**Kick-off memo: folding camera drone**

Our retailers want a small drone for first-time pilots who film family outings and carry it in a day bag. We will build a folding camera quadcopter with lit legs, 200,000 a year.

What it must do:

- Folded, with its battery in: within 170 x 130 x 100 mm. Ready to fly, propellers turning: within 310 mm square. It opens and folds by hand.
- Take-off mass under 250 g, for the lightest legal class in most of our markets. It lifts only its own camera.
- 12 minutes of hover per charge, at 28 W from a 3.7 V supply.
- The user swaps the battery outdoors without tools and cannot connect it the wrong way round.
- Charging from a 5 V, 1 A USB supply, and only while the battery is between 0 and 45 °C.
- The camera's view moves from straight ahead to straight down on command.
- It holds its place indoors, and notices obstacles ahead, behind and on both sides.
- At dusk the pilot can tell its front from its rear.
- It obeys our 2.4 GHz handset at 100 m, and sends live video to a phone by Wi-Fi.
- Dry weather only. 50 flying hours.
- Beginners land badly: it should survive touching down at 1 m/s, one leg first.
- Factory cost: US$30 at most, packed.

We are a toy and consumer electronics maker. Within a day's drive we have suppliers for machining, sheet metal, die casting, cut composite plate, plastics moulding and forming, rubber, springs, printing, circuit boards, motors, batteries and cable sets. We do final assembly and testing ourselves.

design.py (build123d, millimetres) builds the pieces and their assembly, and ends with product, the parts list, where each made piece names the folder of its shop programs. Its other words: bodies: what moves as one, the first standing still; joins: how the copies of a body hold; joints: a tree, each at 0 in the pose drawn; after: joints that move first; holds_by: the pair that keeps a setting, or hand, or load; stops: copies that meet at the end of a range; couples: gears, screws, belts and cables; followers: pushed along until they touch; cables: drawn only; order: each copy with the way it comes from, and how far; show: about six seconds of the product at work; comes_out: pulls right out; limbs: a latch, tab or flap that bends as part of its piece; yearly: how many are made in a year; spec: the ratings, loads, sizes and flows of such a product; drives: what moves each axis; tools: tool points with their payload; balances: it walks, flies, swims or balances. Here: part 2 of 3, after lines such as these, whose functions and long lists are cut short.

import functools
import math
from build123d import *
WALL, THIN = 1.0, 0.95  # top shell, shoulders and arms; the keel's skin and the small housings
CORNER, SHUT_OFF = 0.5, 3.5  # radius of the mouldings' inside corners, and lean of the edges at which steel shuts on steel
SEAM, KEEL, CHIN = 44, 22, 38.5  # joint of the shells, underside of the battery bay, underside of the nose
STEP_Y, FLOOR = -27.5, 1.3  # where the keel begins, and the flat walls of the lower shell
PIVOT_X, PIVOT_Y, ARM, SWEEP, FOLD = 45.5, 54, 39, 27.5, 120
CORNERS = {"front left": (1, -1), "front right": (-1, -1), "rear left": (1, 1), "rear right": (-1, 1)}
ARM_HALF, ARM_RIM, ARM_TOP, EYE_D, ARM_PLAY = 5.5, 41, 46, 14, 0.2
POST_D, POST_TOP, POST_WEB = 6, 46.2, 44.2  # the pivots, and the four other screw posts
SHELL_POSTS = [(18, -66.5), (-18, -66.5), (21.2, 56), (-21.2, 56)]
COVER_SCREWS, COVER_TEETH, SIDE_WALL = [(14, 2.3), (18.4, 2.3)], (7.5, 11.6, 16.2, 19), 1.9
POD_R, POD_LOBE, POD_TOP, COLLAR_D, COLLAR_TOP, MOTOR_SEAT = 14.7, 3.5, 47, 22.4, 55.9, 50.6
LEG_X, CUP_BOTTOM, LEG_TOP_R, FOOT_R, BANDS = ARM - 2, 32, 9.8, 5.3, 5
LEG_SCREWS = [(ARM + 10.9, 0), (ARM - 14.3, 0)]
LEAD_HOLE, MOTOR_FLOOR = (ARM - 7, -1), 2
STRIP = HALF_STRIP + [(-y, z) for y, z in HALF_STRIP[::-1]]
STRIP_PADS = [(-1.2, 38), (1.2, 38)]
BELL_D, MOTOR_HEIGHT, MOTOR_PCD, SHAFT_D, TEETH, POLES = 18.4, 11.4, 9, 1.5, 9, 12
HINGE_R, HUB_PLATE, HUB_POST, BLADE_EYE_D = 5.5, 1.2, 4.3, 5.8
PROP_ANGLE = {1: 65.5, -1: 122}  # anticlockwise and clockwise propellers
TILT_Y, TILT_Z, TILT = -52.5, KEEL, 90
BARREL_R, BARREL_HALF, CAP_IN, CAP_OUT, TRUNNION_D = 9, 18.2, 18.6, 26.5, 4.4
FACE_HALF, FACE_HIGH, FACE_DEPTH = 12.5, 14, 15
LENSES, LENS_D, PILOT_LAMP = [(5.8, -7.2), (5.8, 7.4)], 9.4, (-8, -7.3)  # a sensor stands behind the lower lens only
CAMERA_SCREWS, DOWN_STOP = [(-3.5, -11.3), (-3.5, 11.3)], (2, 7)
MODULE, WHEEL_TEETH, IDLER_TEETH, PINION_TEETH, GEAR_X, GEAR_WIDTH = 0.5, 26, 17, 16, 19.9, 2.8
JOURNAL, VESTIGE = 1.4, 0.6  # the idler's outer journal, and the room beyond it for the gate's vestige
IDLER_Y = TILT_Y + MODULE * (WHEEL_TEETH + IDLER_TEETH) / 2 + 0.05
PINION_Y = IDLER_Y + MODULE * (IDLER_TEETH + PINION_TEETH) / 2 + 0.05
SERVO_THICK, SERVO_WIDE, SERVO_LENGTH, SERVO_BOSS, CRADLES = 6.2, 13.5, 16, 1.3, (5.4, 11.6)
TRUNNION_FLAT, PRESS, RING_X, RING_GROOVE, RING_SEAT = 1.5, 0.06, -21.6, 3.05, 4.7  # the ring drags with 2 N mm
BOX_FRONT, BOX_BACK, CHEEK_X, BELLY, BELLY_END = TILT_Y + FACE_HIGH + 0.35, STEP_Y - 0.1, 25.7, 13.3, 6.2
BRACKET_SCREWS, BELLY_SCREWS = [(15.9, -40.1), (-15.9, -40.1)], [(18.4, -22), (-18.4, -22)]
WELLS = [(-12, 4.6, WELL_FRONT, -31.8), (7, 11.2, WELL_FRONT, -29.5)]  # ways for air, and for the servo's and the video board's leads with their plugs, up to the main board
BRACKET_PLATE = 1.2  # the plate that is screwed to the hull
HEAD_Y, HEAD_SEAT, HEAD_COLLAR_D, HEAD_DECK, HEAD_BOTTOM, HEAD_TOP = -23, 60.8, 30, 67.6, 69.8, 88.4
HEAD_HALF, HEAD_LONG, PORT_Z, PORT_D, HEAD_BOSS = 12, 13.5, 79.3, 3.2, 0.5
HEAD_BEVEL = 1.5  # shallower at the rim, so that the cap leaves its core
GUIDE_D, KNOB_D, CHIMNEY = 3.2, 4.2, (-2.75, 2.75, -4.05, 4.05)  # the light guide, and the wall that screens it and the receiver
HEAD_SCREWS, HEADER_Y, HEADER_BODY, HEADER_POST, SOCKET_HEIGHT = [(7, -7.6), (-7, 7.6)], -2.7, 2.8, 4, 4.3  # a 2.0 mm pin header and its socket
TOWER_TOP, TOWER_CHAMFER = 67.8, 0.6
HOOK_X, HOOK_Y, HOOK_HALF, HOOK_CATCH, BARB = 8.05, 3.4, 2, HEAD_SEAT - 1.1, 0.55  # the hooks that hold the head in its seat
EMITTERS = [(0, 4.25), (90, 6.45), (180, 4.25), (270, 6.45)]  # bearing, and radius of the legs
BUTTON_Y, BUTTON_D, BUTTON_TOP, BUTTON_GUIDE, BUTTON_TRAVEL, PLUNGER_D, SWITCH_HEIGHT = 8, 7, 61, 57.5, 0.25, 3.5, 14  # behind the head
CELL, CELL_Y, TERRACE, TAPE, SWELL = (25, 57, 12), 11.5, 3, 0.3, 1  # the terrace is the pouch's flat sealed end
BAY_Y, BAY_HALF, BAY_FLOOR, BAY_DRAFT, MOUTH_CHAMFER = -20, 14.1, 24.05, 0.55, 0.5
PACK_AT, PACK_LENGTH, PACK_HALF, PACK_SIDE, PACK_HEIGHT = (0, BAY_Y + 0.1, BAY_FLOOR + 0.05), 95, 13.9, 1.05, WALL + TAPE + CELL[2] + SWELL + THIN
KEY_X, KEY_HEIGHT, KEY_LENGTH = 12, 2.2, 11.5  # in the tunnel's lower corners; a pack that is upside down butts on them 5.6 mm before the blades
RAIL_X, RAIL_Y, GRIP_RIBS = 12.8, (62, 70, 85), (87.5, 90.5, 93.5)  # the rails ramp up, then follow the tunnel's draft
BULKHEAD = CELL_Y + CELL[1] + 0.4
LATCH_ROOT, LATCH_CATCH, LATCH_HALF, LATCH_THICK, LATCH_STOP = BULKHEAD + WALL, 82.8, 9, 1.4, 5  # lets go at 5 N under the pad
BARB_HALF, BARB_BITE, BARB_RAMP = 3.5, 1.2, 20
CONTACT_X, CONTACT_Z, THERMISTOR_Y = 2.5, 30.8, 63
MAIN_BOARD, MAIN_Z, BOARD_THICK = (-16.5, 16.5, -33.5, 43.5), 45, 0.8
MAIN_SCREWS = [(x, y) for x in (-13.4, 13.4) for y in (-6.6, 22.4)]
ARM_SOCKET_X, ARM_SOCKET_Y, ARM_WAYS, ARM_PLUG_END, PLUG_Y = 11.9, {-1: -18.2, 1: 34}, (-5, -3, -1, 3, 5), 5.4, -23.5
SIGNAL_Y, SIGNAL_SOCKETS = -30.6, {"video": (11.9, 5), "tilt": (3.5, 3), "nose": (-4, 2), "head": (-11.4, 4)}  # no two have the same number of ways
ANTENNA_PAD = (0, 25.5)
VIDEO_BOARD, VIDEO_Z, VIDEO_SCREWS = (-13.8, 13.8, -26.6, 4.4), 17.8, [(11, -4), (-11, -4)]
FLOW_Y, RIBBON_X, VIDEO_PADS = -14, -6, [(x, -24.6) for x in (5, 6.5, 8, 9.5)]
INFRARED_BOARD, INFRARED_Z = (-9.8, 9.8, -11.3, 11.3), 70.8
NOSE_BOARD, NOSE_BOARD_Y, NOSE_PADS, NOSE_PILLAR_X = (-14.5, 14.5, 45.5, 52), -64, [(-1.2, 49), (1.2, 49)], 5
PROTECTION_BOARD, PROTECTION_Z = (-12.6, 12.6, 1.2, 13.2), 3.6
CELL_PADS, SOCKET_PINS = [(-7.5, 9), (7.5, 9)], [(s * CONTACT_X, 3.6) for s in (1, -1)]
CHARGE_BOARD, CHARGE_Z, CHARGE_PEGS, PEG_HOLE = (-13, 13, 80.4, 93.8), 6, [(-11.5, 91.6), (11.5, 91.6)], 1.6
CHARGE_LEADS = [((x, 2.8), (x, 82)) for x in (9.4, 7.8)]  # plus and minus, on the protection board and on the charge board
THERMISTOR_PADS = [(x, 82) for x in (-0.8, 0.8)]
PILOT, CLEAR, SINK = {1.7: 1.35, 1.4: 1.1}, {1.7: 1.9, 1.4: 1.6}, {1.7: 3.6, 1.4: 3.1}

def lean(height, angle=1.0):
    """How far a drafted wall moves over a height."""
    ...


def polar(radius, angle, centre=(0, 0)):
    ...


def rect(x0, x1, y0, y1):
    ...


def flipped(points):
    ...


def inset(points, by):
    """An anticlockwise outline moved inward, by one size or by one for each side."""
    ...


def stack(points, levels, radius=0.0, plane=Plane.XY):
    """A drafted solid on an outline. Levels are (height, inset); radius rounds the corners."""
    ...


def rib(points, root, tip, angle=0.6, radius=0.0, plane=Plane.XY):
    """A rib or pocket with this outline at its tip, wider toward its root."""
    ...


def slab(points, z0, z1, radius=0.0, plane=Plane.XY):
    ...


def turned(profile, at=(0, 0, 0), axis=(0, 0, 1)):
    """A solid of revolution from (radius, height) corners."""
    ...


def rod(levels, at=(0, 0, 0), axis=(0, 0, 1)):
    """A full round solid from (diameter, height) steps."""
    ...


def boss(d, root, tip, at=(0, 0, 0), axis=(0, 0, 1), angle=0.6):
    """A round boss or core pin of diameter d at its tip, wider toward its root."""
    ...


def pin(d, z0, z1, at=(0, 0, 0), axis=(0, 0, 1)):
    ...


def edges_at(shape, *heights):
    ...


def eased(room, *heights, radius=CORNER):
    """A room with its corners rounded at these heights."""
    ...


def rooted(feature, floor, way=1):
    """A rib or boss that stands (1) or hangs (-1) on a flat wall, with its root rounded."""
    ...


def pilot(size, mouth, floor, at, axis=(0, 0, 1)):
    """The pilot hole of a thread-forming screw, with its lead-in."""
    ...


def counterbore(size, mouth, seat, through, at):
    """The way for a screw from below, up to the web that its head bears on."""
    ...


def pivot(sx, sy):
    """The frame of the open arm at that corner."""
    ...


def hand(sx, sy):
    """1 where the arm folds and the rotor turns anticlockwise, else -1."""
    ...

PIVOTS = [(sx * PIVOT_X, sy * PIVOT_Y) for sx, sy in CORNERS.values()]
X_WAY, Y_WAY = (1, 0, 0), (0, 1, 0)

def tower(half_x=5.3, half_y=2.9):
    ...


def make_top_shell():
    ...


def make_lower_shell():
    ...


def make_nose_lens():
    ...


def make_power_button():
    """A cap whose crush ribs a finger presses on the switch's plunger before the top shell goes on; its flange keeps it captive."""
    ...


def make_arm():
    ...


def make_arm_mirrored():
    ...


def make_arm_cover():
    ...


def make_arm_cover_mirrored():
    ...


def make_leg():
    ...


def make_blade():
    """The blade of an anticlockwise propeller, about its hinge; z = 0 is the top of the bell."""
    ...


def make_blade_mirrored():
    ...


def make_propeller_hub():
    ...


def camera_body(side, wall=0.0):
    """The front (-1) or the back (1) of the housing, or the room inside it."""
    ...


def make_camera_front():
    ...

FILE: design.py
def ribbon_slot():
    return rib(rect(RIBBON_X - 5, RIBBON_X + 5, -2.6, -1), -BARREL_R - 2, -BARREL_R + 3, SHUT_OFF, plane=Plane.XZ)


def make_camera_back():
    with BuildPart() as half:
        add(camera_body(1))
        add(camera_body(1, WALL + 0.1), mode=Mode.SUBTRACT)
        # Lips that enter the front, and the slot for the flat cable
        add([slab(rect(0, 8, s * (FACE_HIGH - THIN - 0.15), s * (FACE_HIGH - THIN - 1.2)), -0.5, 1.2, plane=Plane.XZ) for s in (-1, 1)])
        add(ribbon_slot(), mode=Mode.SUBTRACT)
        add([pin(CLEAR[1.4], -1, 2, (x, 0, z), Y_WAY) for x, z in CAMERA_SCREWS], mode=Mode.SUBTRACT)
    return half.part


def spur_gear(teeth, phase):
    """Involute teeth of 20 degrees with 0.05 of backlash; phase turns the first tooth from +x."""
    pitch_r = MODULE * teeth / 2
    base, root, tip = pitch_r * math.cos(math.radians(20)), pitch_r - 1.25 * MODULE, pitch_r + MODULE
    involute = lambda r: math.degrees(math.tan(a := math.acos(min(base / r, 1))) - a)
    half = lambda r: math.degrees((math.pi * MODULE / 4 - 0.0125) / pitch_r) + involute(pitch_r) - involute(r)
    radii = [max(base, root + 0.05), pitch_r + 0.1, tip]
    with BuildPart() as gear:
        with BuildSketch():
            with BuildLine():
                for k in range(teeth):
                    a = phase + k * 360 / teeth
                    up, down = ([polar(r, a + s * half(r)) for r in radii] for s in (-1, 1))
                    Line(polar(root, a - half(radii[0])), up[0])
                    ThreePointArc(*up)
                    Line(up[2], down[2])
                    ThreePointArc(*down[::-1])
                    Polyline(down[0], polar(root, a + half(radii[0])), polar(root, a + 360 / teeth - half(radii[0])))
            make_face()
        extrude(amount=GEAR_WIDTH)
    return gear.part


def flatted(d, flat, z0, z1):
    """A shaft end or bore with one flat, toward +x."""
    with BuildPart() as shaft:
        with BuildSketch(Plane.XY.offset(z0)):
            Circle(d / 2)
            Polygon(*rect(flat, d, -d, d), align=None, mode=Mode.SUBTRACT)
        extrude(amount=z1 - z0)
    return shaft.part


def make_tilt_wheel():
    with BuildPart() as wheel:
        add(spur_gear(WHEEL_TEETH, 0))
        add(flatted(TRUNNION_D - PRESS, TRUNNION_FLAT - PRESS / 2, -1, GEAR_WIDTH + 1), mode=Mode.SUBTRACT)
        add(turned([(3.3, -0.1), (3.4, 1.5), (4.7, 1.5), (4.8, -0.1)]), mode=Mode.SUBTRACT)
    return wheel.part


def make_tilt_idler():
    with BuildPart() as idler:
        add(spur_gear(IDLER_TEETH, 0))
        add(rod([(1.6, -1.2), (2, -1), (2, GEAR_WIDTH + JOURNAL - 0.15), (1.7, GEAR_WIDTH + JOURNAL)]))
    return idler.part


def make_tilt_pinion():
    with BuildPart() as pinion:
        add(spur_gear(PINION_TEETH, 180 / PINION_TEETH))
        add(flatted(2 - PRESS / 2, 0.7 - PRESS / 4, -1, GEAR_WIDTH + 1), mode=Mode.SUBTRACT)
    return pinion.part


# ---- Belly module: the bracket above the tilt axis, the cover below it

def gearbox_body(side, wall=0.0):
    """The bracket (1) or the belly cover (-1), or the room inside it, whose corners are round. Both carry half of each end of the barrel."""
    rim, ear = TILT_Z - side * bool(wall), TILT_Y + BARREL_R + 0.45
    front = [(13, BOX_FRONT), (13, ear), (CAP_IN, ear), (CAP_IN, TILT_Y - 1.5), (CHEEK_X, TILT_Y - 1.5), (CHEEK_X, BOX_BACK)]
    outline = front + ([] if side > 0 else [(21.6, BOX_BACK), (21.4, -18), (16, -12), (15.8, BELLY_END)])
    levels = lambda depth: sorted([(rim, wall - lean(rim - TILT_Z)), (TILT_Z + side * (depth - wall), wall + lean(depth - wall))])
    rounded = wall >= THIN
    box = lambda half, depth: eased(stack(half + flipped(half), levels(depth), wall + 0.9), TILT_Z + side * (depth - wall)) if rounded else stack(half + flipped(half), levels(depth))
    with BuildPart() as body:
        add(box(outline, TILT_Z - BELLY))
        for s in (-1, 1):
            end = [(2 * (BARREL_R - wall), s * 15), (2 * (BARREL_R - wall), s * (CAP_OUT - 1.1 - 0.6 * wall)), (2 * (BARREL_R - 1.3 - 0.6 * wall), s * (CAP_OUT + 0.2 - wall))]
            cap = rod(end, (0, TILT_Y, TILT_Z), X_WAY) & stack(rect(s * CAP_IN, s * CAP_OUT, TILT_Y - 12, TILT_Y + 12), levels(12))
            arcs = [edge for edge in cap.edges() if edge not in edges_at(cap, rim)]
            add(cap.fillet(CORNER, arcs) if rounded else cap)
        if side > 0:
            add(box([(13, BOX_FRONT), (13, ear), (CAP_IN, ear), (CAP_IN, BOX_BACK)], CHIN - TILT_Z - (BRACKET_PLATE - wall) * rounded))
    return body.part


def gearbox_ribs(side):
    """The gear case's inner wall, the idler's outer bearing, the stops that keep wheel and pinion on their flats, the friction ring's seat and the servo's cradle."""
    root, tip, floor, stop = TILT_Z + side * 17, TILT_Z, TILT_Z + side * (TILT_Z - BELLY - THIN), GEAR_X + GEAR_WIDTH + 0.3
    in_case = [rect(CAP_IN - 0.02, CAP_IN + THIN, TILT_Y + BARREL_R - 1, BOX_BACK - 0.5), rect(stop, CHEEK_X, IDLER_Y - 2, IDLER_Y + 2), rect(stop, CAP_OUT, PINION_Y - 0.55, PINION_Y + 0.55)]
    in_barrel = [rect(stop, CAP_OUT, TILT_Y - 0.55, TILT_Y + 0.55), rect(RING_X - 0.55, RING_X + 0.55, TILT_Y - 3.6, TILT_Y + 3.6)]
    cradles = [rib(rect(x, x + WALL, BOX_FRONT, BOX_BACK - (0.5 if side > 0 else 1.6)), root, tip) for x in CRADLES]
    return [*[rooted(rib(outline, root, tip), floor, -side) & slab(rect(CAP_IN - 2 * (side < 0) - 0.4, 30, TILT_Y, 0), 0, 50) for outline in in_case], *[rib(outline, root, tip) for outline in in_barrel],
            *[rooted(cradle, CHIN - BRACKET_PLATE if side > 0 else floor, -side) for cradle in cradles]]


def gearbox_seats():
    at, back, half = lambda y: (0, y, TILT_Z), CAP_IN - SERVO_LENGTH, SERVO_THICK / 2
    cradle = stack(rect(back, CAP_IN - SERVO_BOSS, PINION_Y - half, PINION_Y + half), [(TILT_Z - half, -0.02), (TILT_Z, -0.12), (TILT_Z + SERVO_WIDE - half, -0.02)])
    return [*[pin(TRUNNION_D + 0.15, s * (CAP_IN - 0.05), s * (CAP_IN + 1.6), at(TILT_Y), X_WAY) for s in (-1, 1)],
            pin(RING_SEAT, RING_X - 1, RING_X + 1, at(TILT_Y), X_WAY),
            pin(2.12, CAP_IN - 0.05, GEAR_X + GEAR_WIDTH + JOURNAL + VESTIGE, at(IDLER_Y), X_WAY),
            cradle + rod([(SERVO_THICK + 0.1, CAP_IN - SERVO_BOSS - 1), (SERVO_THICK + 0.1, CAP_IN), (2.6, CAP_IN), (2.6, CAP_IN + 1.6)], at(PINION_Y), X_WAY)]


def ribbon_notch(side):
    return rib(rect(RIBBON_X - 5.2, RIBBON_X + 5.2, BOX_FRONT - 1.5, BOX_FRONT + 2), TILT_Z - side, TILT_Z + side * 2.5, SHUT_OFF)


def back_notches():
    """Room for the leads in the wall that stands against the keel."""
    return [rib(rect(x0 + 1, x1 - 1, BOX_BACK - 1.4, BOX_BACK + 1), TILT_Z - 1, CHIN - 2.5, SHUT_OFF) for x0, x1 in ((-17, WELLS[0][1]), WELLS[1][:2])]


def bracket_pilots():
    return [pilot(1.7, CHIN, CHIN - 7, at) for at in BRACKET_SCREWS]


def make_camera_bracket():
    with BuildPart() as room:
        add(gearbox_body(1, THIN))
        for feature in gearbox_ribs(1) + [rooted(boss(4.4, CHIN, TILT_Z - 2, at), CHIN - BRACKET_PLATE, -1) for at in BRACKET_SCREWS]:
            add(feature, mode=Mode.SUBTRACT)
    with BuildPart() as bracket:
        add(gearbox_body(1))
        add(room.part, mode=Mode.SUBTRACT)
        add([boss(2.9, TILT_Z + 0.5, TILT_Z - 0.6, at) for at in BRACKET_SCREWS])
        # Lug on which the camera's back stops, looking down
        add(slab([(BOX_FRONT + y, TILT_Z + THIN + z) for y, z in ((0.5, 0), (-1.6, 0), (-1.55, 1), (0.5, 2.8))], *DOWN_STOP, plane=Plane.YZ))
        # The top rear edge is chamfered to clear the lower shell's round corner
        add(slab([(BOX_BACK + y * CORNER, CHIN + z * CORNER) for y, z in ((-2.6, 1), (1, 1), (1, -2.6))], -CHEEK_X, CHEEK_X, plane=Plane.YZ), mode=Mode.SUBTRACT)
        add(gearbox_seats() + [ribbon_notch(1)], mode=Mode.SUBTRACT)
        add(bracket_pilots() + [pilot(1.7, TILT_Z - 0.6, TILT_Z + 6, at) for at in BRACKET_SCREWS], mode=Mode.SUBTRACT)
        add([slab(rect(*well), CHIN - 1.5, CHIN + 1, 1) for well in WELLS] + back_notches(), mode=Mode.SUBTRACT)
    return bracket.part


def belly_screw_ways():
    return [counterbore(1.7, BELLY - 1, TILT_Z - 0.6 - WALL, TILT_Z - 0.6, at) for at in BRACKET_SCREWS] + [counterbore(1.7, BELLY - 1, TILT_Z - WALL, TILT_Z, at) for at in BELLY_SCREWS]


def make_belly_cover():
    with BuildPart() as room:
        add(gearbox_body(-1, THIN))
        # Screw tubes, the video board's bosses and rests, and the servo's end stop
        posts = [boss(5.3, BELLY, TILT_Z + 2, at) for at in BRACKET_SCREWS + BELLY_SCREWS] + [boss(3, BELLY, VIDEO_Z, at) for at in VIDEO_SCREWS]
        posts += [boss(2, BELLY, VIDEO_Z, (x, -19)) for x in (-11.5, 11.5)]
        posts += [rib(rect(CAP_IN - SERVO_LENGTH - 1.1, CAP_IN - SERVO_LENGTH - 0.2, PINION_Y - 2, PINION_Y + 2), BELLY, TILT_Z - 1)]
        for feature in gearbox_ribs(-1) + [rooted(post, BELLY + THIN) for post in posts]:
            add(feature, mode=Mode.SUBTRACT)
    with BuildPart() as cover:
        add(gearbox_body(-1))
        add(room.part, mode=Mode.SUBTRACT)
        add(gearbox_seats() + belly_screw_ways() + [ribbon_notch(-1)], mode=Mode.SUBTRACT)
        add([boss(3.05, TILT_Z + 1, TILT_Z - 0.6, at, angle=5) for at in BRACKET_SCREWS], mode=Mode.SUBTRACT)
        add([pilot(1.4, VIDEO_Z, BELLY + 0.8, at) for at in VIDEO_SCREWS], mode=Mode.SUBTRACT)
        # Window of the downward camera, and vents
        add(pin(5.4, BELLY - 1, BELLY + 2, (0, FLOW_Y)), mode=Mode.SUBTRACT)
        add([slab(rect(x - 1.1, x + 1.1, *span), BELLY - 1, BELLY + 2, 0.9) for x in (-7.4, -3.7, 0, 3.7, 7.4) for span in ((-28.5, -18), (-10, 3.5))], mode=Mode.SUBTRACT)
    return cover.part


# ---- Obstacle head, about its own axis

def head_body(wall=0.0):
    foot = [(HEAD_BOTTOM - 1, wall)] if wall else [(HEAD_BOTTOM, 0.4), (HEAD_BOTTOM + HEAD_BEVEL, 0)]
    return stack(rect(-HEAD_HALF, HEAD_HALF, -HEAD_LONG, HEAD_LONG), [*foot, (HEAD_TOP - 2.3 - 0.4 * wall, wall + 0.2), (HEAD_TOP - wall, 2.2 + 0.4 * wall)], 3.2)


def head_port(bearing):
    """What a side core forms: the port, and on the left and right the window round it."""
    reach = HEAD_LONG if bearing % 180 else HEAD_HALF
    with BuildPart() as port:
        add(boss(PORT_D, reach + 3, reach - 2.6, (0, 0, PORT_Z), X_WAY))
        if not bearing % 180:
            add(rib(rect(-6.3, 6.3, PORT_Z - 4.1, PORT_Z + 4.1), reach + 3, reach - 1, 3, 1, Plane.YZ))
    return Rot(0, 0, bearing) * port.part


def make_head_cap():
    foot, ceiling = INFRARED_Z + BOARD_THICK, HEAD_TOP - THIN
    with BuildPart() as room:
        add(eased(head_body(THIN), HEAD_TOP - 2.3 - 0.4 * THIN, ceiling, radius=2 * CORNER))
        # Pads behind the windows, and screw bosses
        add([rib(rect(s * (HEAD_HALF - 1.85), s * (HEAD_HALF + 1), -7.2, 7.2), HEAD_TOP, PORT_Z - 5) for s in (-1, 1)], mode=Mode.SUBTRACT)
        add([rooted(boss(2.9, HEAD_TOP, foot, at), ceiling, -1) for at in HEAD_SCREWS], mode=Mode.SUBTRACT)
        # The chimney stands on the board, and keeps the emitters' stray light from the receiver
        add(rooted(rib(inset(rect(*CHIMNEY), -THIN), HEAD_TOP, foot, 0.55, 1.5), ceiling, -1), mode=Mode.SUBTRACT)
        add(eased(stack(rect(*CHIMNEY), [(foot - 1, 0), (ceiling, lean(ceiling - foot + 1, 0.55))], 0.8), ceiling))
    with BuildPart() as cap:
        add(head_body())
        add([rod([(6.6, s * (HEAD_LONG - 0.6)), (6.1, s * (HEAD_LONG + 0.5))], (0, 0, PORT_Z), Y_WAY) for s in (-1, 1)])
        add(rod([(6, HEAD_TOP - 0.5), (5.5, HEAD_TOP + HEAD_BOSS)]))
        add(room.part, mode=Mode.SUBTRACT)
        add([head_port(bearing) for bearing, _ in EMITTERS], mode=Mode.SUBTRACT)
        add(pin(GUIDE_D + 0.06, HEAD_TOP - 2, HEAD_TOP + 2), mode=Mode.SUBTRACT)
        add([pilot(1.4, INFRARED_Z + BOARD_THICK, INFRARED_Z + 8, at) for at in HEAD_SCREWS], mode=Mode.SUBTRACT)
    return cap.part


def make_light_guide():
    """Echoes from all round enter the knob level."""
    r, seat, foot = GUIDE_D / 2, HEAD_TOP + HEAD_BOSS, INFRARED_Z + BOARD_THICK + 4.3
    return turned([(0, foot), (r - 0.15, foot), (r, HEAD_TOP - THIN), (r, seat), (KNOB_D / 2, seat), (KNOB_D / 2 - 0.03, seat + r + 0.1), (r, seat + r + 0.1), (0, seat + 0.1)])


def tower_way():
    """The bore of the collar's sleeve, with its lead-in."""
    mouth = HEAD_SEAT + 0.5
    return stack(tower(), [(mouth - 0.1, -0.27 - TOWER_CHAMFER), (mouth + TOWER_CHAMFER, -0.17), (HEAD_DECK + 1, -0.09)], 1)


def collar_holes():
    return [boss(CLEAR[1.4], HEAD_DECK - 1, INFRARED_Z, at) for at in HEAD_SCREWS]


def hook_pair(profile):
    """A profile in x and z on both sides of the collar. It tapers in y, and has its named width at the head's seat."""
    widths = [(HEAD_SEAT - 4, lean(4, SHUT_OFF)), (HEAD_SEAT + 10, -lean(10, SHUT_OFF))]
    right = slab(profile, -10, 10, plane=Plane.XZ) & stack(rect(0, 12, HOOK_Y - HOOK_HALF, HOOK_Y + HOOK_HALF), widths)
    return [right, right.mirror(Plane.YZ)]


def hook_windows():
    """The way of the cavity's pins down to the barbs."""
    top, barb = HEAD_DECK + 1.2, HOOK_CATCH - BARB
    return hook_pair([(HOOK_X - 0.1, top), (HOOK_X, HOOK_CATCH), (HOOK_X + BARB, barb), (HOOK_X + 1, barb), (HOOK_X + 1 + lean(top - barb, SHUT_OFF), top)])


def make_head_collar():
    outline, under, over = rect(-HEAD_HALF, HEAD_HALF, -HEAD_LONG, HEAD_LONG), HEAD_DECK - 0.3, HEAD_DECK + 0.8
    with BuildPart() as collar:
        add(rod([(HEAD_COLLAR_D - 0.3, HEAD_SEAT), (HEAD_COLLAR_D, HEAD_DECK), (HEAD_COLLAR_D - 1.8, over)]))
        add(stack(outline, [(HEAD_DECK, THIN + 0.06), (INFRARED_Z - 0.1, THIN + 0.12)], 3.2))
        add(stack(outline, [(over + 0.1, 2.25), (INFRARED_Z, 2.2)], 3.2), mode=Mode.SUBTRACT)
        add(boss(HEAD_COLLAR_D - 2.45, HEAD_SEAT - 1, under), mode=Mode.SUBTRACT)
        # Sleeve over the top shell's tower, the board's posts, and two hooks that lead in at 25 degrees and let go at 45
        add(rib(inset(tower(), -1.25), under + 0.2, HEAD_SEAT + 0.5, radius=2.2))
        add(tower_way(), mode=Mode.SUBTRACT)
        add([boss(3.5, over - 0.2, INFRARED_Z, at) for at in HEAD_SCREWS])
        barb, tip = HOOK_CATCH - BARB, HOOK_CATCH - 2.2
        hook = [(HOOK_X - 1.2, under + 0.2), (HOOK_X - 1.05, tip), (HOOK_X - 0.1, tip), (HOOK_X + BARB, barb - 0.25), (HOOK_X + BARB, barb), (HOOK_X, HOOK_CATCH), (HOOK_X, under + 0.2)]
        add(hook_pair(hook))
        add(collar_holes() + hook_windows(), mode=Mode.SUBTRACT)
    return collar.part


# ---- Battery case, from the middle of its front lower edge

PACK = [(-PACK_HALF, 0), (PACK_HALF, 0), (PACK_HALF + lean(PACK_LENGTH, 0.5), PACK_LENGTH), (-PACK_HALF - lean(PACK_LENGTH, 0.5), PACK_LENGTH)]
TRAY_TOP, CELL_TOP = PACK_HEIGHT - THIN, WALL + TAPE + CELL[2]


def keyways(wall=0.0):
    """The notches at the tray's front lower corners, or the ledges over them, on which the protection board lies."""
    return [rib(rect(s * (KEY_X - 0.25 - wall), s * 17, -3, KEY_LENGTH + 0.3 + wall), -1, KEY_HEIGHT + (PROTECTION_Z - KEY_HEIGHT) * wall / WALL) for s in (-1, 1)]


def tray_room(wall):
    with BuildPart() as room:
        add(eased(stack(PACK, [(z, wall * PACK_SIDE / WALL + lean(1, 0.55) * (TRAY_TOP - z)) for z in (wall, TRAY_TOP + 1)], 1.6), wall))
        add(keyways(wall), mode=Mode.SUBTRACT)
    return room.part


def tray_notches(play=0.0):
    """Openings in the tray's walls, for the blades, and for the latch with the USB socket above it; with play, the room for the lid's plates in them."""
    return [rib(rect(play - 4, 4 - play, -2, 1.5), TRAY_TOP + 1, CONTACT_Z - PACK_AT[2] - 2.2, SHUT_OFF),
            rib(rect(play - LATCH_HALF - 1.2, LATCH_HALF + 1.2 - play, PACK_LENGTH - 2, PACK_LENGTH + 5), TRAY_TOP + 1, WALL, SHUT_OFF)]


def latch_slots():
    return [rib(rect(s * LATCH_HALF, s * (LATCH_HALF + 1.05), LATCH_ROOT + 0.2, PACK_LENGTH + 4), WALL + 0.1, 0, SHUT_OFF, 0.45) for s in (-1, 1)]


def pack_rails(face, way, proud):
    """Two rails that take up the tunnel's draft at its mouth."""
    start, full, end = RAIL_Y
    profile = [(start, face), *[(y, face + way * (lean(y, BAY_DRAFT) + proud)) for y in (full, end)], (end + 2, face)]
    return [slab(profile, x - 0.55, x + 0.55, plane=Plane.YZ) for x in (-RAIL_X, RAIL_X)]


def grip_ribs(face, way, half):
    """Ribs for thumb and finger on the end that stands out of the tail; the last is a ledge."""
    return [slab(rect(-half, half, y, y + 1), *sorted((face, face + way * (1.8 if y == GRIP_RIBS[-1] else 0.6)))) for y in GRIP_RIBS]


def make_battery_tray():
    under, tip = WALL - LATCH_THICK, -lean(LATCH_CATCH, BAY_DRAFT) - 0.05 - BARB_BITE
    with BuildPart() as tray:
        add(stack(PACK, [(0, 0.5), (0.5, lean(TRAY_TOP - 0.5, 0.55)), (TRAY_TOP, 0)], 1.2))
        add(keyways() + [tray_room(WALL)], mode=Mode.SUBTRACT)
        # The stops that take the blades' push off the protection board, and the bulkhead behind the cell
        add([rib(rect(s * 10, s * 13.4, PROTECTION_BOARD[3] + 0.05, PROTECTION_BOARD[3] + 1.05), WALL - 0.2, PROTECTION_Z + BOARD_THICK + 0.2) for s in (-1, 1)])
        add([rib(rect(s * (KEY_X - 1.2), s * 13.4, KEY_LENGTH + 0.8, PROTECTION_BOARD[3] + 0.5), WALL - 0.2, PROTECTION_Z - 0.5) for s in (-1, 1)])
        add(rooted(rib(rect(-14, 14, BULKHEAD, LATCH_ROOT), WALL - 0.2, CELL_TOP - 4), WALL) & slab(rect(-14, 14, 0, LATCH_ROOT + 0.1), 0, TRAY_TOP))
        # Pegs, rests and stops of the charge board
        add([rib(rect(x, math.copysign(14.2, x), y - 0.6, y + 0.6), WALL - 0.2, CHARGE_Z) + boss(1.9, WALL - 0.2, CHARGE_Z, (x, y)) for x, y in CHARGE_PEGS])
        add([rod([(PEG_HOLE - 0.18, CHARGE_Z), (PEG_HOLE - 0.2, CHARGE_Z + 0.5), (PEG_HOLE - 0.5, CHARGE_Z + 0.7)], at) for at in CHARGE_PEGS])
        add([rib(rect(s * 11.3, s * 14.1, CHARGE_BOARD[2] - 1.1, CHARGE_BOARD[2] - 0.1), WALL - 0.2, CHARGE_Z + 1.2) for s in (-1, 1)])
        add([rib(rect(s * 11.3, s * 12.3, CHARGE_BOARD[2] - 0.5, CHARGE_BOARD[2] + 1.3), WALL - 0.2, CHARGE_Z) for s in (-1, 1)])
        add(tray_notches() + latch_slots(), mode=Mode.SUBTRACT)
        add(pack_rails(0, -1, -0.05))
        # The latch: a tongue that thins toward its barb, and a stiff pad behind it
        tongue = [(LATCH_ROOT - 6, 0), (LATCH_ROOT - 2, under), (LATCH_ROOT + 2, under), (LATCH_CATCH - 4, under + 0.2), (LATCH_CATCH - 1, under), (PACK_LENGTH, under), (PACK_LENGTH, WALL),
                  (LATCH_ROOT + 2.5, WALL), (LATCH_ROOT + 0.7, WALL + 0.25), (LATCH_ROOT - 0.2, WALL + 0.9), (LATCH_ROOT - 0.2, WALL), (LATCH_ROOT - 6, WALL)]
        add(slab(tongue, 0.1 - LATCH_HALF, LATCH_HALF - 0.1, plane=Plane.YZ))
        add(slab([(LATCH_CATCH - 0.5 + tip / lean(1, BARB_RAMP), 0), (LATCH_CATCH - 0.5, tip), (LATCH_CATCH, tip), (LATCH_CATCH, 0)], -BARB_HALF, BARB_HALF, plane=Plane.YZ))
        add(grip_ribs(under, -1, LATCH_HALF - 1))
    return tray.part

def make_battery_lid():
    with BuildPart() as lid:
        add(stack(PACK, [(TRAY_TOP, 0), (PACK_HEIGHT - 0.4, 0.01), (PACK_HEIGHT, 0.4)], 1.2))
        add(pack_rails(PACK_HEIGHT, 1, 0) + grip_ribs(PACK_HEIGHT, 1, 11))
        # Plates that close the tray's notches; the rear one's legs, beside the USB socket, are the latch's stop
        front, rear = tray_notches(0.15)
        add(rear & rib(rect(-12, 12, PACK_LENGTH - THIN - 0.15, PACK_LENGTH - 0.15), TRAY_TOP + 0.2, LATCH_STOP))
        add(rib(rect(-4.1, 4.1, PACK_LENGTH - 2, PACK_LENGTH + 1), LATCH_STOP - 1, CHARGE_Z + BOARD_THICK + 3.3), mode=Mode.SUBTRACT)
        add(front & rib(rect(-5, 5, 0.1, 0.1 + THIN), TRAY_TOP + 0.2, CONTACT_Z - PACK_AT[2] + 2.2))
        # Lips that locate the lid for welding, and posts that hold the boards down
        inside = PACK_HALF - PACK_SIDE
        lips = [rect(s * x0, s * x1, y0, y1) for s in (-1, 1) for x0, x1, y0, y1 in ((inside - 1, inside, 7.5, 11.5), (5.5, 9.5, PACK_SIDE + 0.05, PACK_SIDE + 1.05), (inside - 0.35, inside + 0.65, 82, 86))]
        add([rib(lip, TRAY_TOP + 0.2, TRAY_TOP - 1.5) for lip in lips])
        add([boss(1.5, TRAY_TOP + 0.2, PROTECTION_Z + BOARD_THICK + 0.05, at) for at in ((-11.4, 4), (11.4, 4), (0, 9.6))])
        add([boss(2, TRAY_TOP + 0.2, CHARGE_Z + BOARD_THICK + 0.05, at) for at in CHARGE_PEGS])
        # Vents over the charger, through which its lamp shows
        add([slab(rect(-9, 9, y + 1.4, y + 2.6), TRAY_TOP - 1, PACK_HEIGHT + 1, 0.5) for y in GRIP_RIBS[:-1]], mode=Mode.SUBTRACT)
    return lid.part


# ---- Bare circuit boards

def board(outline, thickness, holes=(), radius=1.0):
    """Holes are (x, y, diameter)."""
    with BuildPart() as plate:
        with BuildSketch() as face:
            Polygon(*outline, align=None)
            if radius:
                fillet(face.vertices(), radius)
            for x, y, d in holes:
                with Locations((x, y)):
                    Circle(d / 2, mode=Mode.SUBTRACT)
        extrude(amount=thickness)
    return plate.part


HEADER_PINS = [(x, HEADER_Y) for x in (-3, -1, 1, 3)]
EMITTER_PINS = [[polar(s * 1.27, bearing + 90, polar(r, bearing)) for s in (-1, 1)] for bearing, r in EMITTERS]
BLADE_PINS = [(s * CONTACT_X, PLUG_Y) for s in (1, -1)]
BOARD_RADIUS, WIRE_HOLE, LEG_HOLE, BLADE_HOLE = 0.6, 0.6, 0.8, 1.8


def make_main_board():
    return board(rect(*MAIN_BOARD), BOARD_THICK, [(*at, 2) for at in MAIN_SCREWS] + [(*at, BLADE_HOLE) for at in BLADE_PINS] + [(*ANTENNA_PAD, WIRE_HOLE)], BOARD_RADIUS)


def make_video_board():
    return board(rect(*VIDEO_BOARD), BOARD_THICK, [(*at, 1.7) for at in VIDEO_SCREWS] + [(*at, WIRE_HOLE) for at in VIDEO_PADS], BOARD_RADIUS)


def make_infrared_board():
    legs = [at for pair in EMITTER_PINS for at in pair]
    return board(rect(*INFRARED_BOARD), BOARD_THICK, [(*at, 1.7) for at in HEAD_SCREWS] + [(*at, LEG_HOLE) for at in legs], BOARD_RADIUS)


def make_nose_light_board():
    return board(rect(*NOSE_BOARD), BOARD_THICK, [(*at, WIRE_HOLE) for at in NOSE_PADS], BOARD_RADIUS)


def make_light_strip():
    return board(STRIP, BOARD_THICK, [(*at, WIRE_HOLE) for at in STRIP_PADS], BOARD_RADIUS)


def make_protection_board():
    return board(rect(*PROTECTION_BOARD), BOARD_THICK, [(*front, WIRE_HOLE) for front, _ in CHARGE_LEADS] + [(*at, BLADE_HOLE) for at in SOCKET_PINS], BOARD_RADIUS)


def make_charge_board():
    wires = [rear for _, rear in CHARGE_LEADS] + THERMISTOR_PADS
    return board(rect(*CHARGE_BOARD), BOARD_THICK, [(*at, PEG_HOLE) for at in CHARGE_PEGS] + [(*at, WIRE_HOLE) for at in wires], BOARD_RADIUS)


# ---- Bought parts

def make_screw(d, length, head_d, head_height, pointed=True):
    with BuildPart() as screw:
        tip = [(0.3, -length), (d, 0.8 * d - length)] if pointed else [(d - 0.4, -length), (d, 0.2 - length)]
        add(rod(tip + [(d, 0), (head_d, 0), (head_d, 0.55 * head_height), (0.68 * head_d, head_height)]))
        with Locations((0, 0, head_height)):
            Box(1.1 * d, 0.25 * d, 1.2 * head_height, mode=Mode.SUBTRACT)
            Box(0.25 * d, 1.1 * d, 1.2 * head_height, mode=Mode.SUBTRACT)
    return screw.part


# The outrunner, from the underside of its base
BASE_THICK, TUBE_D, TUBE_TOP, STACK_Z, STACK_HEIGHT, STATOR_D, BELL_BORE, BELL_FACE = 2.2, 5.2, 8.4, 4.9, 3, 14.8, 17.2, 1.6
BEARING_D, BEARING_WIDTH = 4, 2


def make_motor_base():
    with BuildPart() as base:
        with BuildSketch():
            SlotCenterToCenter(MOTOR_PCD + 1, 3.8, rotation=45)
            SlotCenterToCenter(MOTOR_PCD + 1, 3.8, rotation=135)
            Circle(3.6)
            with PolarLocations(MOTOR_PCD / 2, 4, 45):
                Circle(0.8, mode=Mode.SUBTRACT)
        extrude(amount=BASE_THICK)
        add(rod([(TUBE_D + 0.6, BASE_THICK), (TUBE_D + 0.6, STACK_Z), (TUBE_D, STACK_Z), (TUBE_D, TUBE_TOP)]))
        add(rod([(BEARING_D, -1), (BEARING_D, BEARING_WIDTH), (3, BEARING_WIDTH), (3, TUBE_TOP - BEARING_WIDTH), (BEARING_D, TUBE_TOP - BEARING_WIDTH), (BEARING_D, TUBE_TOP + 1)]), mode=Mode.SUBTRACT)
    return base.part


def make_motor_stator():
    with BuildPart() as stator:
        with BuildSketch(Plane.XY.offset(STACK_Z)):
            Circle(STATOR_D / 2)
            Circle(STATOR_D / 2 - 0.7, mode=Mode.SUBTRACT)
            with PolarLocations(STATOR_D / 2, TEETH, 180 / TEETH):
                Rectangle(2, 1.2, mode=Mode.SUBTRACT)
            with PolarLocations(5, TEETH):
                Rectangle(4, 1.2)
            Circle(3.5)
            Circle(TUBE_D / 2, mode=Mode.SUBTRACT)
        extrude(amount=STACK_HEIGHT)
    return stator.part


def make_motor_winding():
    with BuildPart() as winding:
        coil = slab(rect(-1.3, 1.3, STACK_Z - 0.9, STACK_Z + STACK_HEIGHT + 0.9), 3.9, 6.4, 0.9, Plane.YZ) - slab(rect(-0.6, 0.6, STACK_Z, STACK_Z + STACK_HEIGHT), 3, 7, plane=Plane.YZ)
        add([Rot(0, 0, k * 360 / TEETH) * coil for k in range(TEETH)])
        add(turned([(5.6, STACK_Z - 1.3), (6.3, STACK_Z - 1.3), (6.3, STACK_Z - 0.6), (5.6, STACK_Z - 0.6)]))
    return winding.part


def make_motor_bearing():
    return turned([(SHAFT_D / 2 + 0.015, 0), (BEARING_D / 2, 0), (BEARING_D / 2, BEARING_WIDTH), (SHAFT_D / 2 + 0.015, BEARING_WIDTH)])


def make_motor_bell():
    """With its shaft, the shoulder that bears on the upper bearing, and the groove for the clip."""
    under, r = MOTOR_HEIGHT - BELL_FACE, SHAFT_D / 2
    with BuildPart() as bell:
        add(turned([(0, -0.9), (r, -0.9), (r, -0.4), (0.55, -0.4), (0.55, -0.05), (r, -0.05), (r, TUBE_TOP + 0.03), (1.05, TUBE_TOP + 0.03), (1.9, under), (BELL_BORE / 2, under), (BELL_BORE / 2, 3.4),
                    (BELL_D / 2, 3.4), (BELL_D / 2, MOTOR_HEIGHT - 0.3), (BELL_D / 2 - 0.3, MOTOR_HEIGHT), (r, MOTOR_HEIGHT), (r, MOTOR_HEIGHT + HUB_PLATE), (0, MOTOR_HEIGHT + HUB_PLATE)]))
        with BuildSketch(Plane.XY.offset(under - 0.5)) as windows:
            Circle(BELL_BORE / 2 - 0.35)
            Rectangle(BELL_D, 3.6, mode=Mode.SUBTRACT)
            Rectangle(1.4, BELL_D, mode=Mode.SUBTRACT)
            Circle(2.7, mode=Mode.SUBTRACT)
            with Locations((HINGE_R, 0), (-HINGE_R, 0)):
                Circle(0.8)
        extrude(amount=BELL_FACE + 1, mode=Mode.SUBTRACT)
    return bell.part


def make_motor_magnets():
    with BuildPart() as ring:
        with BuildSketch(Plane.XY.offset(STACK_Z - 0.4)):
            Circle(BELL_BORE / 2)
            RegularPolygon(STATOR_D / 2 + 0.2, POLES, major_radius=False, mode=Mode.SUBTRACT)
            with PolarLocations(STATOR_D / 2 + 0.5, POLES):
                Rectangle(1, 0.3, mode=Mode.SUBTRACT)
        extrude(amount=STACK_HEIGHT + 0.8)
    return ring.part


def make_motor_clip():
    with BuildPart() as clip:
        with BuildSketch(Plane.XY.offset(-0.35)):
            Circle(1.3)
            Circle(0.55, mode=Mode.SUBTRACT)
            Polygon(*rect(0, 2, -0.4, 0.4), align=None, mode=Mode.SUBTRACT)
        extrude(amount=0.3)
    return clip.part


def make_gear_motor():
    """A micro servo without lugs, from the face of its boss, the shaft along +z."""
    half = SERVO_THICK / 2
    with BuildPart() as case:
        add(slab(rect(-half, half, -half, SERVO_WIDE - half), -SERVO_LENGTH, -SERVO_BOSS, 0.6))
        add(pin(SERVO_THICK - 0.2, -SERVO_BOSS, 0))
        add(pin(2.04, -3, 1), mode=Mode.SUBTRACT)
    return case.part


def make_gear_motor_shaft():
    with BuildPart() as shaft:
        add(pin(2, -3, GEAR_X - CAP_IN))
        end = GEAR_X + GEAR_WIDTH - CAP_IN
        add(flatted(2, 0.7, GEAR_X - CAP_IN, end) & rod([(2.6, 0), (2.6, end - 0.6), (1.4, end)]))
    return shaft.part


def make_friction_ring():
    with BuildPart() as ring:
        Torus(2, 0.5)
    return ring.part


def make_camera_module(side, height, barrel_d, barrel):
    """A sensor block under z = 0 and its lens barrel above."""
    with BuildPart() as module:
        add(slab(rect(-side / 2, side / 2, -side / 2, side / 2), -height, 0, 0.8))
        add(pin(barrel_d, 0, barrel))
        add(rod([(0.2 * barrel_d, barrel - 0.5), (0.6 * barrel_d, barrel)]), mode=Mode.SUBTRACT)
    return module.part


def make_front_lens():
    """A plane window inside a raised ring; the camera module behind it has the lens."""
    r = LENS_D / 2
    return turned([(0, 0), (r, 0), (r, 1.2), (r - 0.3, 1.4), (r - 0.9, 1.4), (2.7, 0.9), (2.4, 0.9), (2.2, 1.15), (0, 1.15)])


def make_emitter():
    """A 3 mm infrared lamp on formed legs that stand at the origin, looking along +x."""
    z = PORT_Z - INFRARED_Z
    with BuildPart() as lamp:
        add(rod([(3.6, 1.2), (3.6, 2.2), (3, 2.2), (3, 4.35), (2.4, 5.25), (1.2, 5.7)], (0, 0, z), X_WAY))
        leg = [(-0.22, -0.6), (0.22, -0.6), (0.22, z - 0.22), (1.3, z - 0.22), (1.3, z + 0.22), (-0.22, z + 0.22)]
        add([slab(leg, s * 1.27 - 0.22, s * 1.27 + 0.22, plane=Plane.XZ) for s in (-1, 1)])
    return lamp.part


def make_receiver():
    """Everlight IRM-H638T, surface mounted and looking up."""
    with BuildPart() as receiver:
        add(slab(rect(-2.5, 2.5, -2, 2), 0, 2.7, 0.3))
        add(rod([(3.4, 2.7), (2.8, 3.6), (1.2, 4)]))
        add([slab(rect(x - 0.3, x + 0.3, -3.4, 3.4), 0, 0.3) for x in (-1.27, 1.27)])
    return receiver.part


def make_head_plug():
    """Surface-mounted pin header, 2.0 mm pitch, under the infrared board."""
    with BuildPart() as header:
        add(slab(tower(4, 1), -HEADER_BODY, 2 - HEADER_BODY))
        for k, (x, y) in enumerate(HEADER_PINS):
            add(slab(rect(x - 0.25, x + 0.25, y - 0.25, y + 0.25), -HEADER_BODY - HEADER_POST, 0))
            add(slab(rect(x - 0.25, x + 0.25, y, y - 2.1 * (-1) ** k), -0.5, 0))
    return header.part


def make_head_socket():
    with BuildPart() as socket:
        add(slab(tower(4.13, 1.13), -SOCKET_HEIGHT, 0))
        add([slab(rect(x - 0.25, x + 0.25, y - 0.25, y + 0.25), -6, 1) for x, y in HEADER_PINS], mode=Mode.SUBTRACT)
    return socket.part


def make_arm_socket():
    """Molex Pico-Lock, 2.0 mm pitch, six ways; the mouth faces +x."""
    with BuildPart() as socket:
        add(slab(rect(-3, 4.2, -8, 8), 0, 2))
        add(slab(rect(-1, 5, -6.5, 6.5), 0.3, 1.7), mode=Mode.SUBTRACT)
        add(slab(rect(1, 5, 0.5, 1.5), 1, 3), mode=Mode.SUBTRACT)
    return socket.part


def make_arm_plug():
    with BuildPart() as plug:
        add(slab(rect(-1, ARM_PLUG_END, -6.52, 6.52), 0.3, 1.7))
        add(slab(rect(1.1, ARM_PLUG_END, 0.55, 1.45), 1, 2))
    return plug.part


def make_signal_socket(ways):
    """JST SH, 1.0 mm pitch, upright."""
    with BuildPart() as socket:
        add(slab(rect(-ways / 2 - 1, ways / 2 + 1, -1.45, 1.45), 0, 4.25))
        add(Pos(0, 0, 1.3) * make_signal_plug(ways, 0), mode=Mode.SUBTRACT)
    return socket.part


def make_signal_plug(ways, grip=0.02):
    with BuildPart() as plug:
        add(slab(rect(-ways / 2 - 0.5 - grip, ways / 2 + 0.5 + grip, -0.7, 1), 0, 5))
        add(slab(rect(-0.4, 0.4, -1.1, 0), 0, 5))
    return plug.part


def make_switch():
    """Tactile switch, 6 x 6 x 14."""
    with BuildPart() as switch:
        add(slab(rect(-3, 3, -3, 3), 0, 3.5))
        add(rod([(4.3, 2.2 - BUTTON_TRAVEL), (4.3, 2.8), (PLUNGER_D + 0.04, 2.8), (PLUNGER_D + 0.04, 4)]), mode=Mode.SUBTRACT)
    return switch.part


def make_switch_plunger():
    return rod([(4.2, 2.2), (4.2, 2.8), (PLUNGER_D, 2.8), (PLUNGER_D, SWITCH_HEIGHT - 0.3), (PLUNGER_D - 0.6, SWITCH_HEIGHT)])


def make_antenna():
    """A quarter wave of wire that stands in the main board and lies toward the tail."""
    with BuildPart() as antenna:
        with BuildLine(Plane.YZ) as path:
            FilletPolyline((0, -0.5), (0, 6), (26, 6), radius=2.5)
        with BuildSketch(Plane.XY.offset(-0.5)):
            Circle(0.28)
        sweep(path=path.line)
    return antenna.part


def make_battery_plug():
    """Two blades on a block that hangs under the main board."""
    z = CONTACT_Z - MAIN_Z
    with BuildPart() as plug:
        add(slab(rect(-5.5, 5.5, PLUG_Y - 2.2, PLUG_Y + 2.2), z - 2.5, 0))
        add([slab(rect(x - 0.3, x + 0.3, y, BAY_Y + 5.8), z - 1.5, z + 1.5) for x, y in BLADE_PINS])
        add([pin(1.6, -1, BOARD_THICK + 0.8, at) for at in BLADE_PINS])
    return plug.part


def make_battery_socket():
    z = CONTACT_Z - PACK_AT[2] - PROTECTION_Z - BOARD_THICK
    with BuildPart() as socket:
        add(slab(rect(-5, 5, 1.3, 6.8), 0, z + 2.8))
        add([slab(rect(x - 0.31, x + 0.31, 0, 6.2), z - 1.7, z + 1.7) for x, _ in BLADE_PINS], mode=Mode.SUBTRACT)
        add([pin(1.6, -BOARD_THICK - 0.8, 0.5, at) for at in SOCKET_PINS])
    return socket.part


def make_cell():
    """Pouch cell with its terrace and two tabs, in the battery's frame."""
    (width, length, _), pad = CELL, PROTECTION_Z + BOARD_THICK
    with BuildPart() as cell:
        add(slab(rect(-width / 2, width / 2, WALL + TAPE, CELL_TOP), -CELL_Y - length, -CELL_Y - TERRACE, 2, Plane.XZ))
        add(slab(rect(0.5 - width / 2, width / 2 - 0.5, CELL_Y, CELL_Y + TERRACE + 1), pad + 0.8, pad + 1.3))
        for x, y in CELL_PADS:
            tab = [(y - 1.6, pad), (y + 1.4, pad), (CELL_Y, pad + 0.9), (CELL_Y + 1, pad + 0.9), (CELL_Y + 1, pad + 1.1), (CELL_Y - 0.1, pad + 1.1), (y + 1.3, pad + 0.2), (y - 1.6, pad + 0.2)]
            add(slab(tab, x - 2, x + 2, plane=Plane.YZ))
    return cell.part


def make_cell_thermistor():
    """A film thermistor that is stuck on the pouch."""
    return slab(rect(-1.8, 1.8, THERMISTOR_Y - 4, THERMISTOR_Y + 4), CELL_TOP, CELL_TOP + 0.5, 0.5)


def make_cell_tape():
    return slab(rect(-8, 8, CELL_Y + 7, CELL_Y + 50), WALL, WALL + TAPE)


# ---- Places

def down(x, y, z):
    """A screw that goes in from below."""
    return Location((x, y, z), (180, 0, 0))


def motor(name):
    return pivot(*CORNERS[name]) * Pos(ARM, 0, MOTOR_SEAT)


def rotor(name):
    return Location(motor(name).position, (0, 0, PROP_ANGLE[hand(*CORNERS[name])]))


def hinge(name, k):
    return rotor(name) * Rot(0, 0, 180 * k) * Pos(HINGE_R, 0, MOTOR_HEIGHT)


def in_arm(name, x, y, z):
    return tuple((pivot(*CORNERS[name]) * Pos(x, y * hand(*CORNERS[name]), z)).position)


def across(x, y):
    """A gear's frame: its z along the product's x."""
    return Plane((x, y, TILT_Z), x_dir=Y_WAY, z_dir=X_WAY).location


def arm_socket(name):
    sx, sy = CORNERS[name]
    return Location((sx * ARM_SOCKET_X, ARM_SOCKET_Y[sy], MAIN_TOP), (0, 0, 0 if sx > 0 else 180))


MAIN_TOP = MAIN_Z + BOARD_THICK
CAMERA, HEAD, BATTERY, FORWARD = Pos(0, TILT_Y, TILT_Z), Pos(0, HEAD_Y), Pos(*PACK_AT), Rot(90, 0, 0)
HANDED = {h: [name for name, c in CORNERS.items() if hand(*c) == h] for h in (1, -1)}
ENDS_OF = {sy: [name for name, c in CORNERS.items() if c[1] == sy] for sy in (-1, 1)}

if __name__ == "__main__":
    arm, arm_mirrored, cover, cover_mirrored, leg, strip = make_arm(), make_arm_mirrored(), make_arm_cover(), make_arm_cover_mirrored(), make_leg(), make_light_strip()
    base, stator, winding, bearing, bell, magnets, clip = make_motor_base(), make_motor_stator(), make_motor_winding(), make_motor_bearing(), make_motor_bell(), make_motor_magnets(), make_motor_clip()
    hub, blade, blade_mirrored, lens, emitter = make_propeller_hub(), make_blade(), make_blade_mirrored(), make_front_lens(), make_emitter()
    socket, plug, signal = make_arm_socket(), make_arm_plug(), {n: (make_signal_socket(n), make_signal_plug(n)) for n in (2, 3, 4, 5)}
    shell_screw, short_screw, small_screw, head_screw = make_screw(1.7, 5, 3.2, 1.41), make_screw(1.4, 4, 2.7, 1.16), make_screw(1.4, 5, 2.7, 1.16), make_screw(1.4, 8, 2.7, 1.16)
    motor_screw, blade_screw = make_screw(1.6, 4, 4, 0.8, False), make_screw(1.6, 6, 4.4, 1, False)
    upright = Plane((LEG_X - BOARD_THICK / 2, 0, 0), x_dir=Y_WAY, z_dir=X_WAY).location
    assembly = Compound(children=[
        Location() * make_lower_shell(),  # Lower shell-1
        Location() * make_top_shell(),  # Top shell-1
        Location() * make_nose_lens(),  # Nose lens-1
        Pos(0, BUTTON_Y) * make_power_button(),  # Power button-1
        Location() * make_belly_cover(),  # Belly cover-1
        Location() * make_camera_bracket(),  # Camera bracket-1
        *[down(*at, POST_WEB) * shell_screw for at in PIVOTS + SHELL_POSTS],  # Shell screw
        *[down(*at, TILT_Z - 0.6 - WALL) * shell_screw for at in BRACKET_SCREWS],  # Belly screw
        *[down(*at, TILT_Z - WALL) * shell_screw for at in BELLY_SCREWS],  # Belly screw
        *[Pos(*at, CHIN + FLOOR) * shell_screw for at in BRACKET_SCREWS],  # Bracket screw
        *[pivot(*CORNERS[n]) * arm for n in HANDED[1]],  # Arm A
        *[pivot(*CORNERS[n]) * arm_mirrored for n in HANDED[-1]],  # Arm B
        *[pivot(*CORNERS[n]) * cover for n in HANDED[1]],  # Arm cover A
        *[pivot(*CORNERS[n]) * cover_mirrored for n in HANDED[-1]],  # Arm cover B
        *[down(*in_arm(n, *at, ARM_RIM - WALL)) * short_screw for n in CORNERS for at in COVER_SCREWS],  # Cover screw
        *[pivot(*CORNERS[n]) * leg for n in ENDS_OF[-1]],  # Front leg
        *[pivot(*CORNERS[n]) * leg for n in ENDS_OF[1]],  # Rear leg
        *[pivot(*CORNERS[n]) * upright * strip for n in ENDS_OF[-1]],  # Green light strip
        *[pivot(*CORNERS[n]) * upright * strip for n in ENDS_OF[1]],  # Red light strip
        *[down(*in_arm(n, *at, ARM_RIM - 0.6 - WALL)) * small_screw for n in CORNERS for at in LEG_SCREWS],  # Leg screw
        *[motor(n) * base for n in CORNERS],  # Motor base
        *[motor(n) * stator for n in CORNERS],  # Motor stator
        *[motor(n) * winding for n in CORNERS],  # Motor winding
        *[motor(n) * Pos(0, 0, z) * bearing for n in CORNERS for z in (0, TUBE_TOP - BEARING_WIDTH)],  # Motor bearing
        *[rotor(n) * bell for n in CORNERS],  # Motor bell
        *[rotor(n) * magnets for n in CORNERS],  # Motor magnets
        *[rotor(n) * clip for n in CORNERS],  # Motor clip
        *[motor(n) * down(*polar(MOTOR_PCD / 2, 45 + 90 * k), -MOTOR_FLOOR) * motor_screw for n in CORNERS for k in range(4)],  # Motor screw
        *[rotor(n) * Pos(0, 0, MOTOR_HEIGHT) * hub for n in CORNERS],  # Propeller hub
        *[hinge(n, k) * blade for n in HANDED[1] for k in (0, 1)],  # Blade A
        *[hinge(n, k) * blade_mirrored for n in HANDED[-1] for k in (0, 1)],  # Blade B
        *[hinge(n, k) * Pos(0, 0, HUB_POST) * blade_screw for n in CORNERS for k in (0, 1)],  # Blade screw
        CAMERA * make_camera_front(),  # Camera front-1
        CAMERA * make_camera_back(),  # Camera back-1
        *[CAMERA * Pos(x, 0.7 - FACE_DEPTH, z) * FORWARD * lens for x, z in LENSES],  # Front lens
        CAMERA * Pos(LENSES[0][0], 1.8 - FACE_DEPTH, LENSES[0][1]) * FORWARD * make_camera_module(8.5, 4.5, 7, 1),  # Camera module-1
        *[CAMERA * Pos(x, WALL, z) * Rot(-90, 0, 0) * small_screw for x, z in CAMERA_SCREWS],  # Camera screw
        across(RING_X, TILT_Y) * make_friction_ring(),  # Friction ring-1
        across(GEAR_X, TILT_Y) * make_tilt_wheel(),  # Tilt wheel-1
        across(GEAR_X, IDLER_Y) * make_tilt_idler(),  # Tilt idler-1
        across(GEAR_X, PINION_Y) * make_tilt_pinion(),  # Tilt pinion-1
        across(CAP_IN, PINION_Y) * make_gear_motor(),  # Gear motor-1
        across(CAP_IN, PINION_Y) * make_gear_motor_shaft(),  # Gear motor shaft-1
        Pos(0, 0, VIDEO_Z) * make_video_board(),  # Video board-1
        down(0, FLOW_Y, VIDEO_Z - 2.2) * make_camera_module(6, 2.2, 4.8, 1.9),  # Downward camera-1
        *[Pos(*at, VIDEO_Z + BOARD_THICK) * short_screw for at in VIDEO_SCREWS],  # Video board screw
        Pos(0, 0, MAIN_Z) * make_main_board(),  # Main board-1
        *[Pos(*at, MAIN_TOP) * shell_screw for at in MAIN_SCREWS],  # Main board screw
        Pos(0, 0, MAIN_Z) * make_battery_plug(),  # Battery plug-1
        Pos(*ANTENNA_PAD, MAIN_Z) * make_antenna(),  # Antenna-1
        Pos(0, BUTTON_Y, MAIN_TOP) * make_switch(),  # Switch-1
        Pos(0, BUTTON_Y, MAIN_TOP) * make_switch_plunger(),  # Switch plunger-1
        *[arm_socket(n) * socket for n in CORNERS],  # Arm socket
        *[arm_socket(n) * plug for n in CORNERS],  # Arm plug
        *[Pos(x, SIGNAL_Y, MAIN_TOP) * signal[2][0] for x, ways in SIGNAL_SOCKETS.values() if ways == 2],  # Two way socket
        *[Pos(x, SIGNAL_Y, MAIN_TOP + 1.3) * signal[2][1] for x, ways in SIGNAL_SOCKETS.values() if ways == 2],  # Two way plug
        *[Pos(x, SIGNAL_Y, MAIN_TOP) * signal[3][0] for x, ways in SIGNAL_SOCKETS.values() if ways == 3],  # Three way socket
        *[Pos(x, SIGNAL_Y, MAIN_TOP + 1.3) * signal[3][1] for x, ways in SIGNAL_SOCKETS.values() if ways == 3],  # Three way plug
        *[Pos(x, SIGNAL_Y, MAIN_TOP) * signal[4][0] for x, ways in SIGNAL_SOCKETS.values() if ways == 4],  # Four way socket
        *[Pos(x, SIGNAL_Y, MAIN_TOP + 1.3) * signal[4][1] for x, ways in SIGNAL_SOCKETS.values() if ways == 4],  # Four way plug
        *[Pos(x, SIGNAL_Y, MAIN_TOP) * signal[5][0] for x, ways in SIGNAL_SOCKETS.values() if ways == 5],  # Five way socket
        *[Pos(x, SIGNAL_Y, MAIN_TOP + 1.3) * signal[5][1] for x, ways in SIGNAL_SOCKETS.values() if ways == 5],  # Five way plug
        Pos(0, NOSE_BOARD_Y, 0) * FORWARD * make_nose_light_board(),  # Nose light board-1
        HEAD * Pos(0, 0, TOWER_TOP) * make_head_socket(),  # Head socket-1
        HEAD * make_head_collar(),  # Head collar-1
        HEAD * make_head_cap(),  # Head cap-1
        HEAD * make_light_guide(),  # Light guide-1
        HEAD * Pos(0, 0, INFRARED_Z) * make_infrared_board(),  # Infrared board-1
        *[HEAD * Location((*polar(r, bearing_angle), INFRARED_Z), (0, 0, bearing_angle)) * emitter for bearing_angle, r in EMITTERS],  # Infrared emitter
        HEAD * Pos(0, 0, INFRARED_Z + BOARD_THICK) * make_receiver(),  # Infrared receiver-1
        HEAD * Pos(0, 0, INFRARED_Z) * make_head_plug(),  # Head plug-1
        *[HEAD * down(*at, HEAD_DECK - 0.3) * head_screw for at in HEAD_SCREWS],  # Head screw
        BATTERY * make_battery_tray(),  # Battery tray-1
        BATTERY * make_battery_lid(),  # Battery lid-1
        BATTERY * make_cell(),  # Cell-1
        BATTERY * make_cell_thermistor(),  # Cell thermistor-1
        BATTERY * make_cell_tape(),  # Cell tape-1
        BATTERY * Pos(0, 0, CHARGE_Z) * make_charge_board(),  # Charge board-1
        BATTERY * Pos(0, 0, PROTECTION_Z) * make_protection_board(),  # Protection board-1
        BATTERY * Pos(0, 0, PROTECTION_Z + BOARD_THICK) * make_battery_socket(),  # Battery socket-1
    ])


# ---- The product's lists

UP, DOWN = [0, 0, 1], [0, 0, -1]
GRAPHITE, BLACK = "#3b3c3f plastic", "#2c2d2f plastic"
OUTRUNNER, SWITCH = "brushless outrunner motor 1503, 4500 rpm/V, 3.7 V 16 W", "tactile switch 6 x 6 x 14, 1.6 N"
SERVO = "micro servo 1.7 g with potentiometer, 180 degrees, 0.012 N m, 3.7 V 0.3 W"


def copies(piece, first, count=1):
    return [f"{piece}-{first + k}" for k in range(count)]


def corner(name):
    """The copies at one corner, by their part in it."""
    i, h, sy = list(CORNERS).index(name), hand(*CORNERS[name]), CORNERS[name][1]
    j, e, letter = HANDED[h].index(name), ENDS_OF[sy].index(name), "A" if h > 0 else "B"
    return {"arm": [f"Arm {letter}-{j + 1}"], "cover": [f"Arm cover {letter}-{j + 1}"], "cover screws": copies("Cover screw", 2 * i + 1, 2),
            "leg": [f"{'Front' if sy < 0 else 'Rear'} leg-{e + 1}"], "strip": [f"{'Green' if sy < 0 else 'Red'} light strip-{e + 1}"], "leg screws": copies("Leg screw", 2 * i + 1, 2),
            "stator": [f"Motor {p}-{i + 1}" for p in ("stator", "base", "winding")] + copies("Motor bearing", 2 * i + 1, 2), "motor screws": copies("Motor screw", 4 * i + 1, 4),
            "bell": [f"Motor {p}-{i + 1}" for p in ("bell", "magnets", "clip")], "hub": [f"Propeller hub-{i + 1}"],
            "blades": copies(f"Blade {letter}", 2 * j + 1, 2), "blade screws": copies("Blade screw", 2 * i + 1, 2)}


AT = {name: corner(name) for name in CORNERS}


def every(*parts):
    return [copy for name in CORNERS for part in parts for copy in AT[name][part]]


def put(what, way, travel):
    return {"put": what if isinstance(what, list) else [what], "from": list(way), "travel": travel}


def group(name, first, *steps):
    return {"group": name, "steps": [{"put": first if isinstance(first, list) else [first]}, *steps]}


def stowed(name):
    """Rotor and blades turned so that both blades lie along the arm, toward its pivot."""
    h = hand(*CORNERS[name])
    turn = h * (pivot(*CORNERS[name]).orientation.Z - PROP_ANGLE[h]) % 360 + 90
    return {f"{name} rotor": round(turn % 360, 1), f"{name} blade 1": 88, f"{name} blade 2": -88}
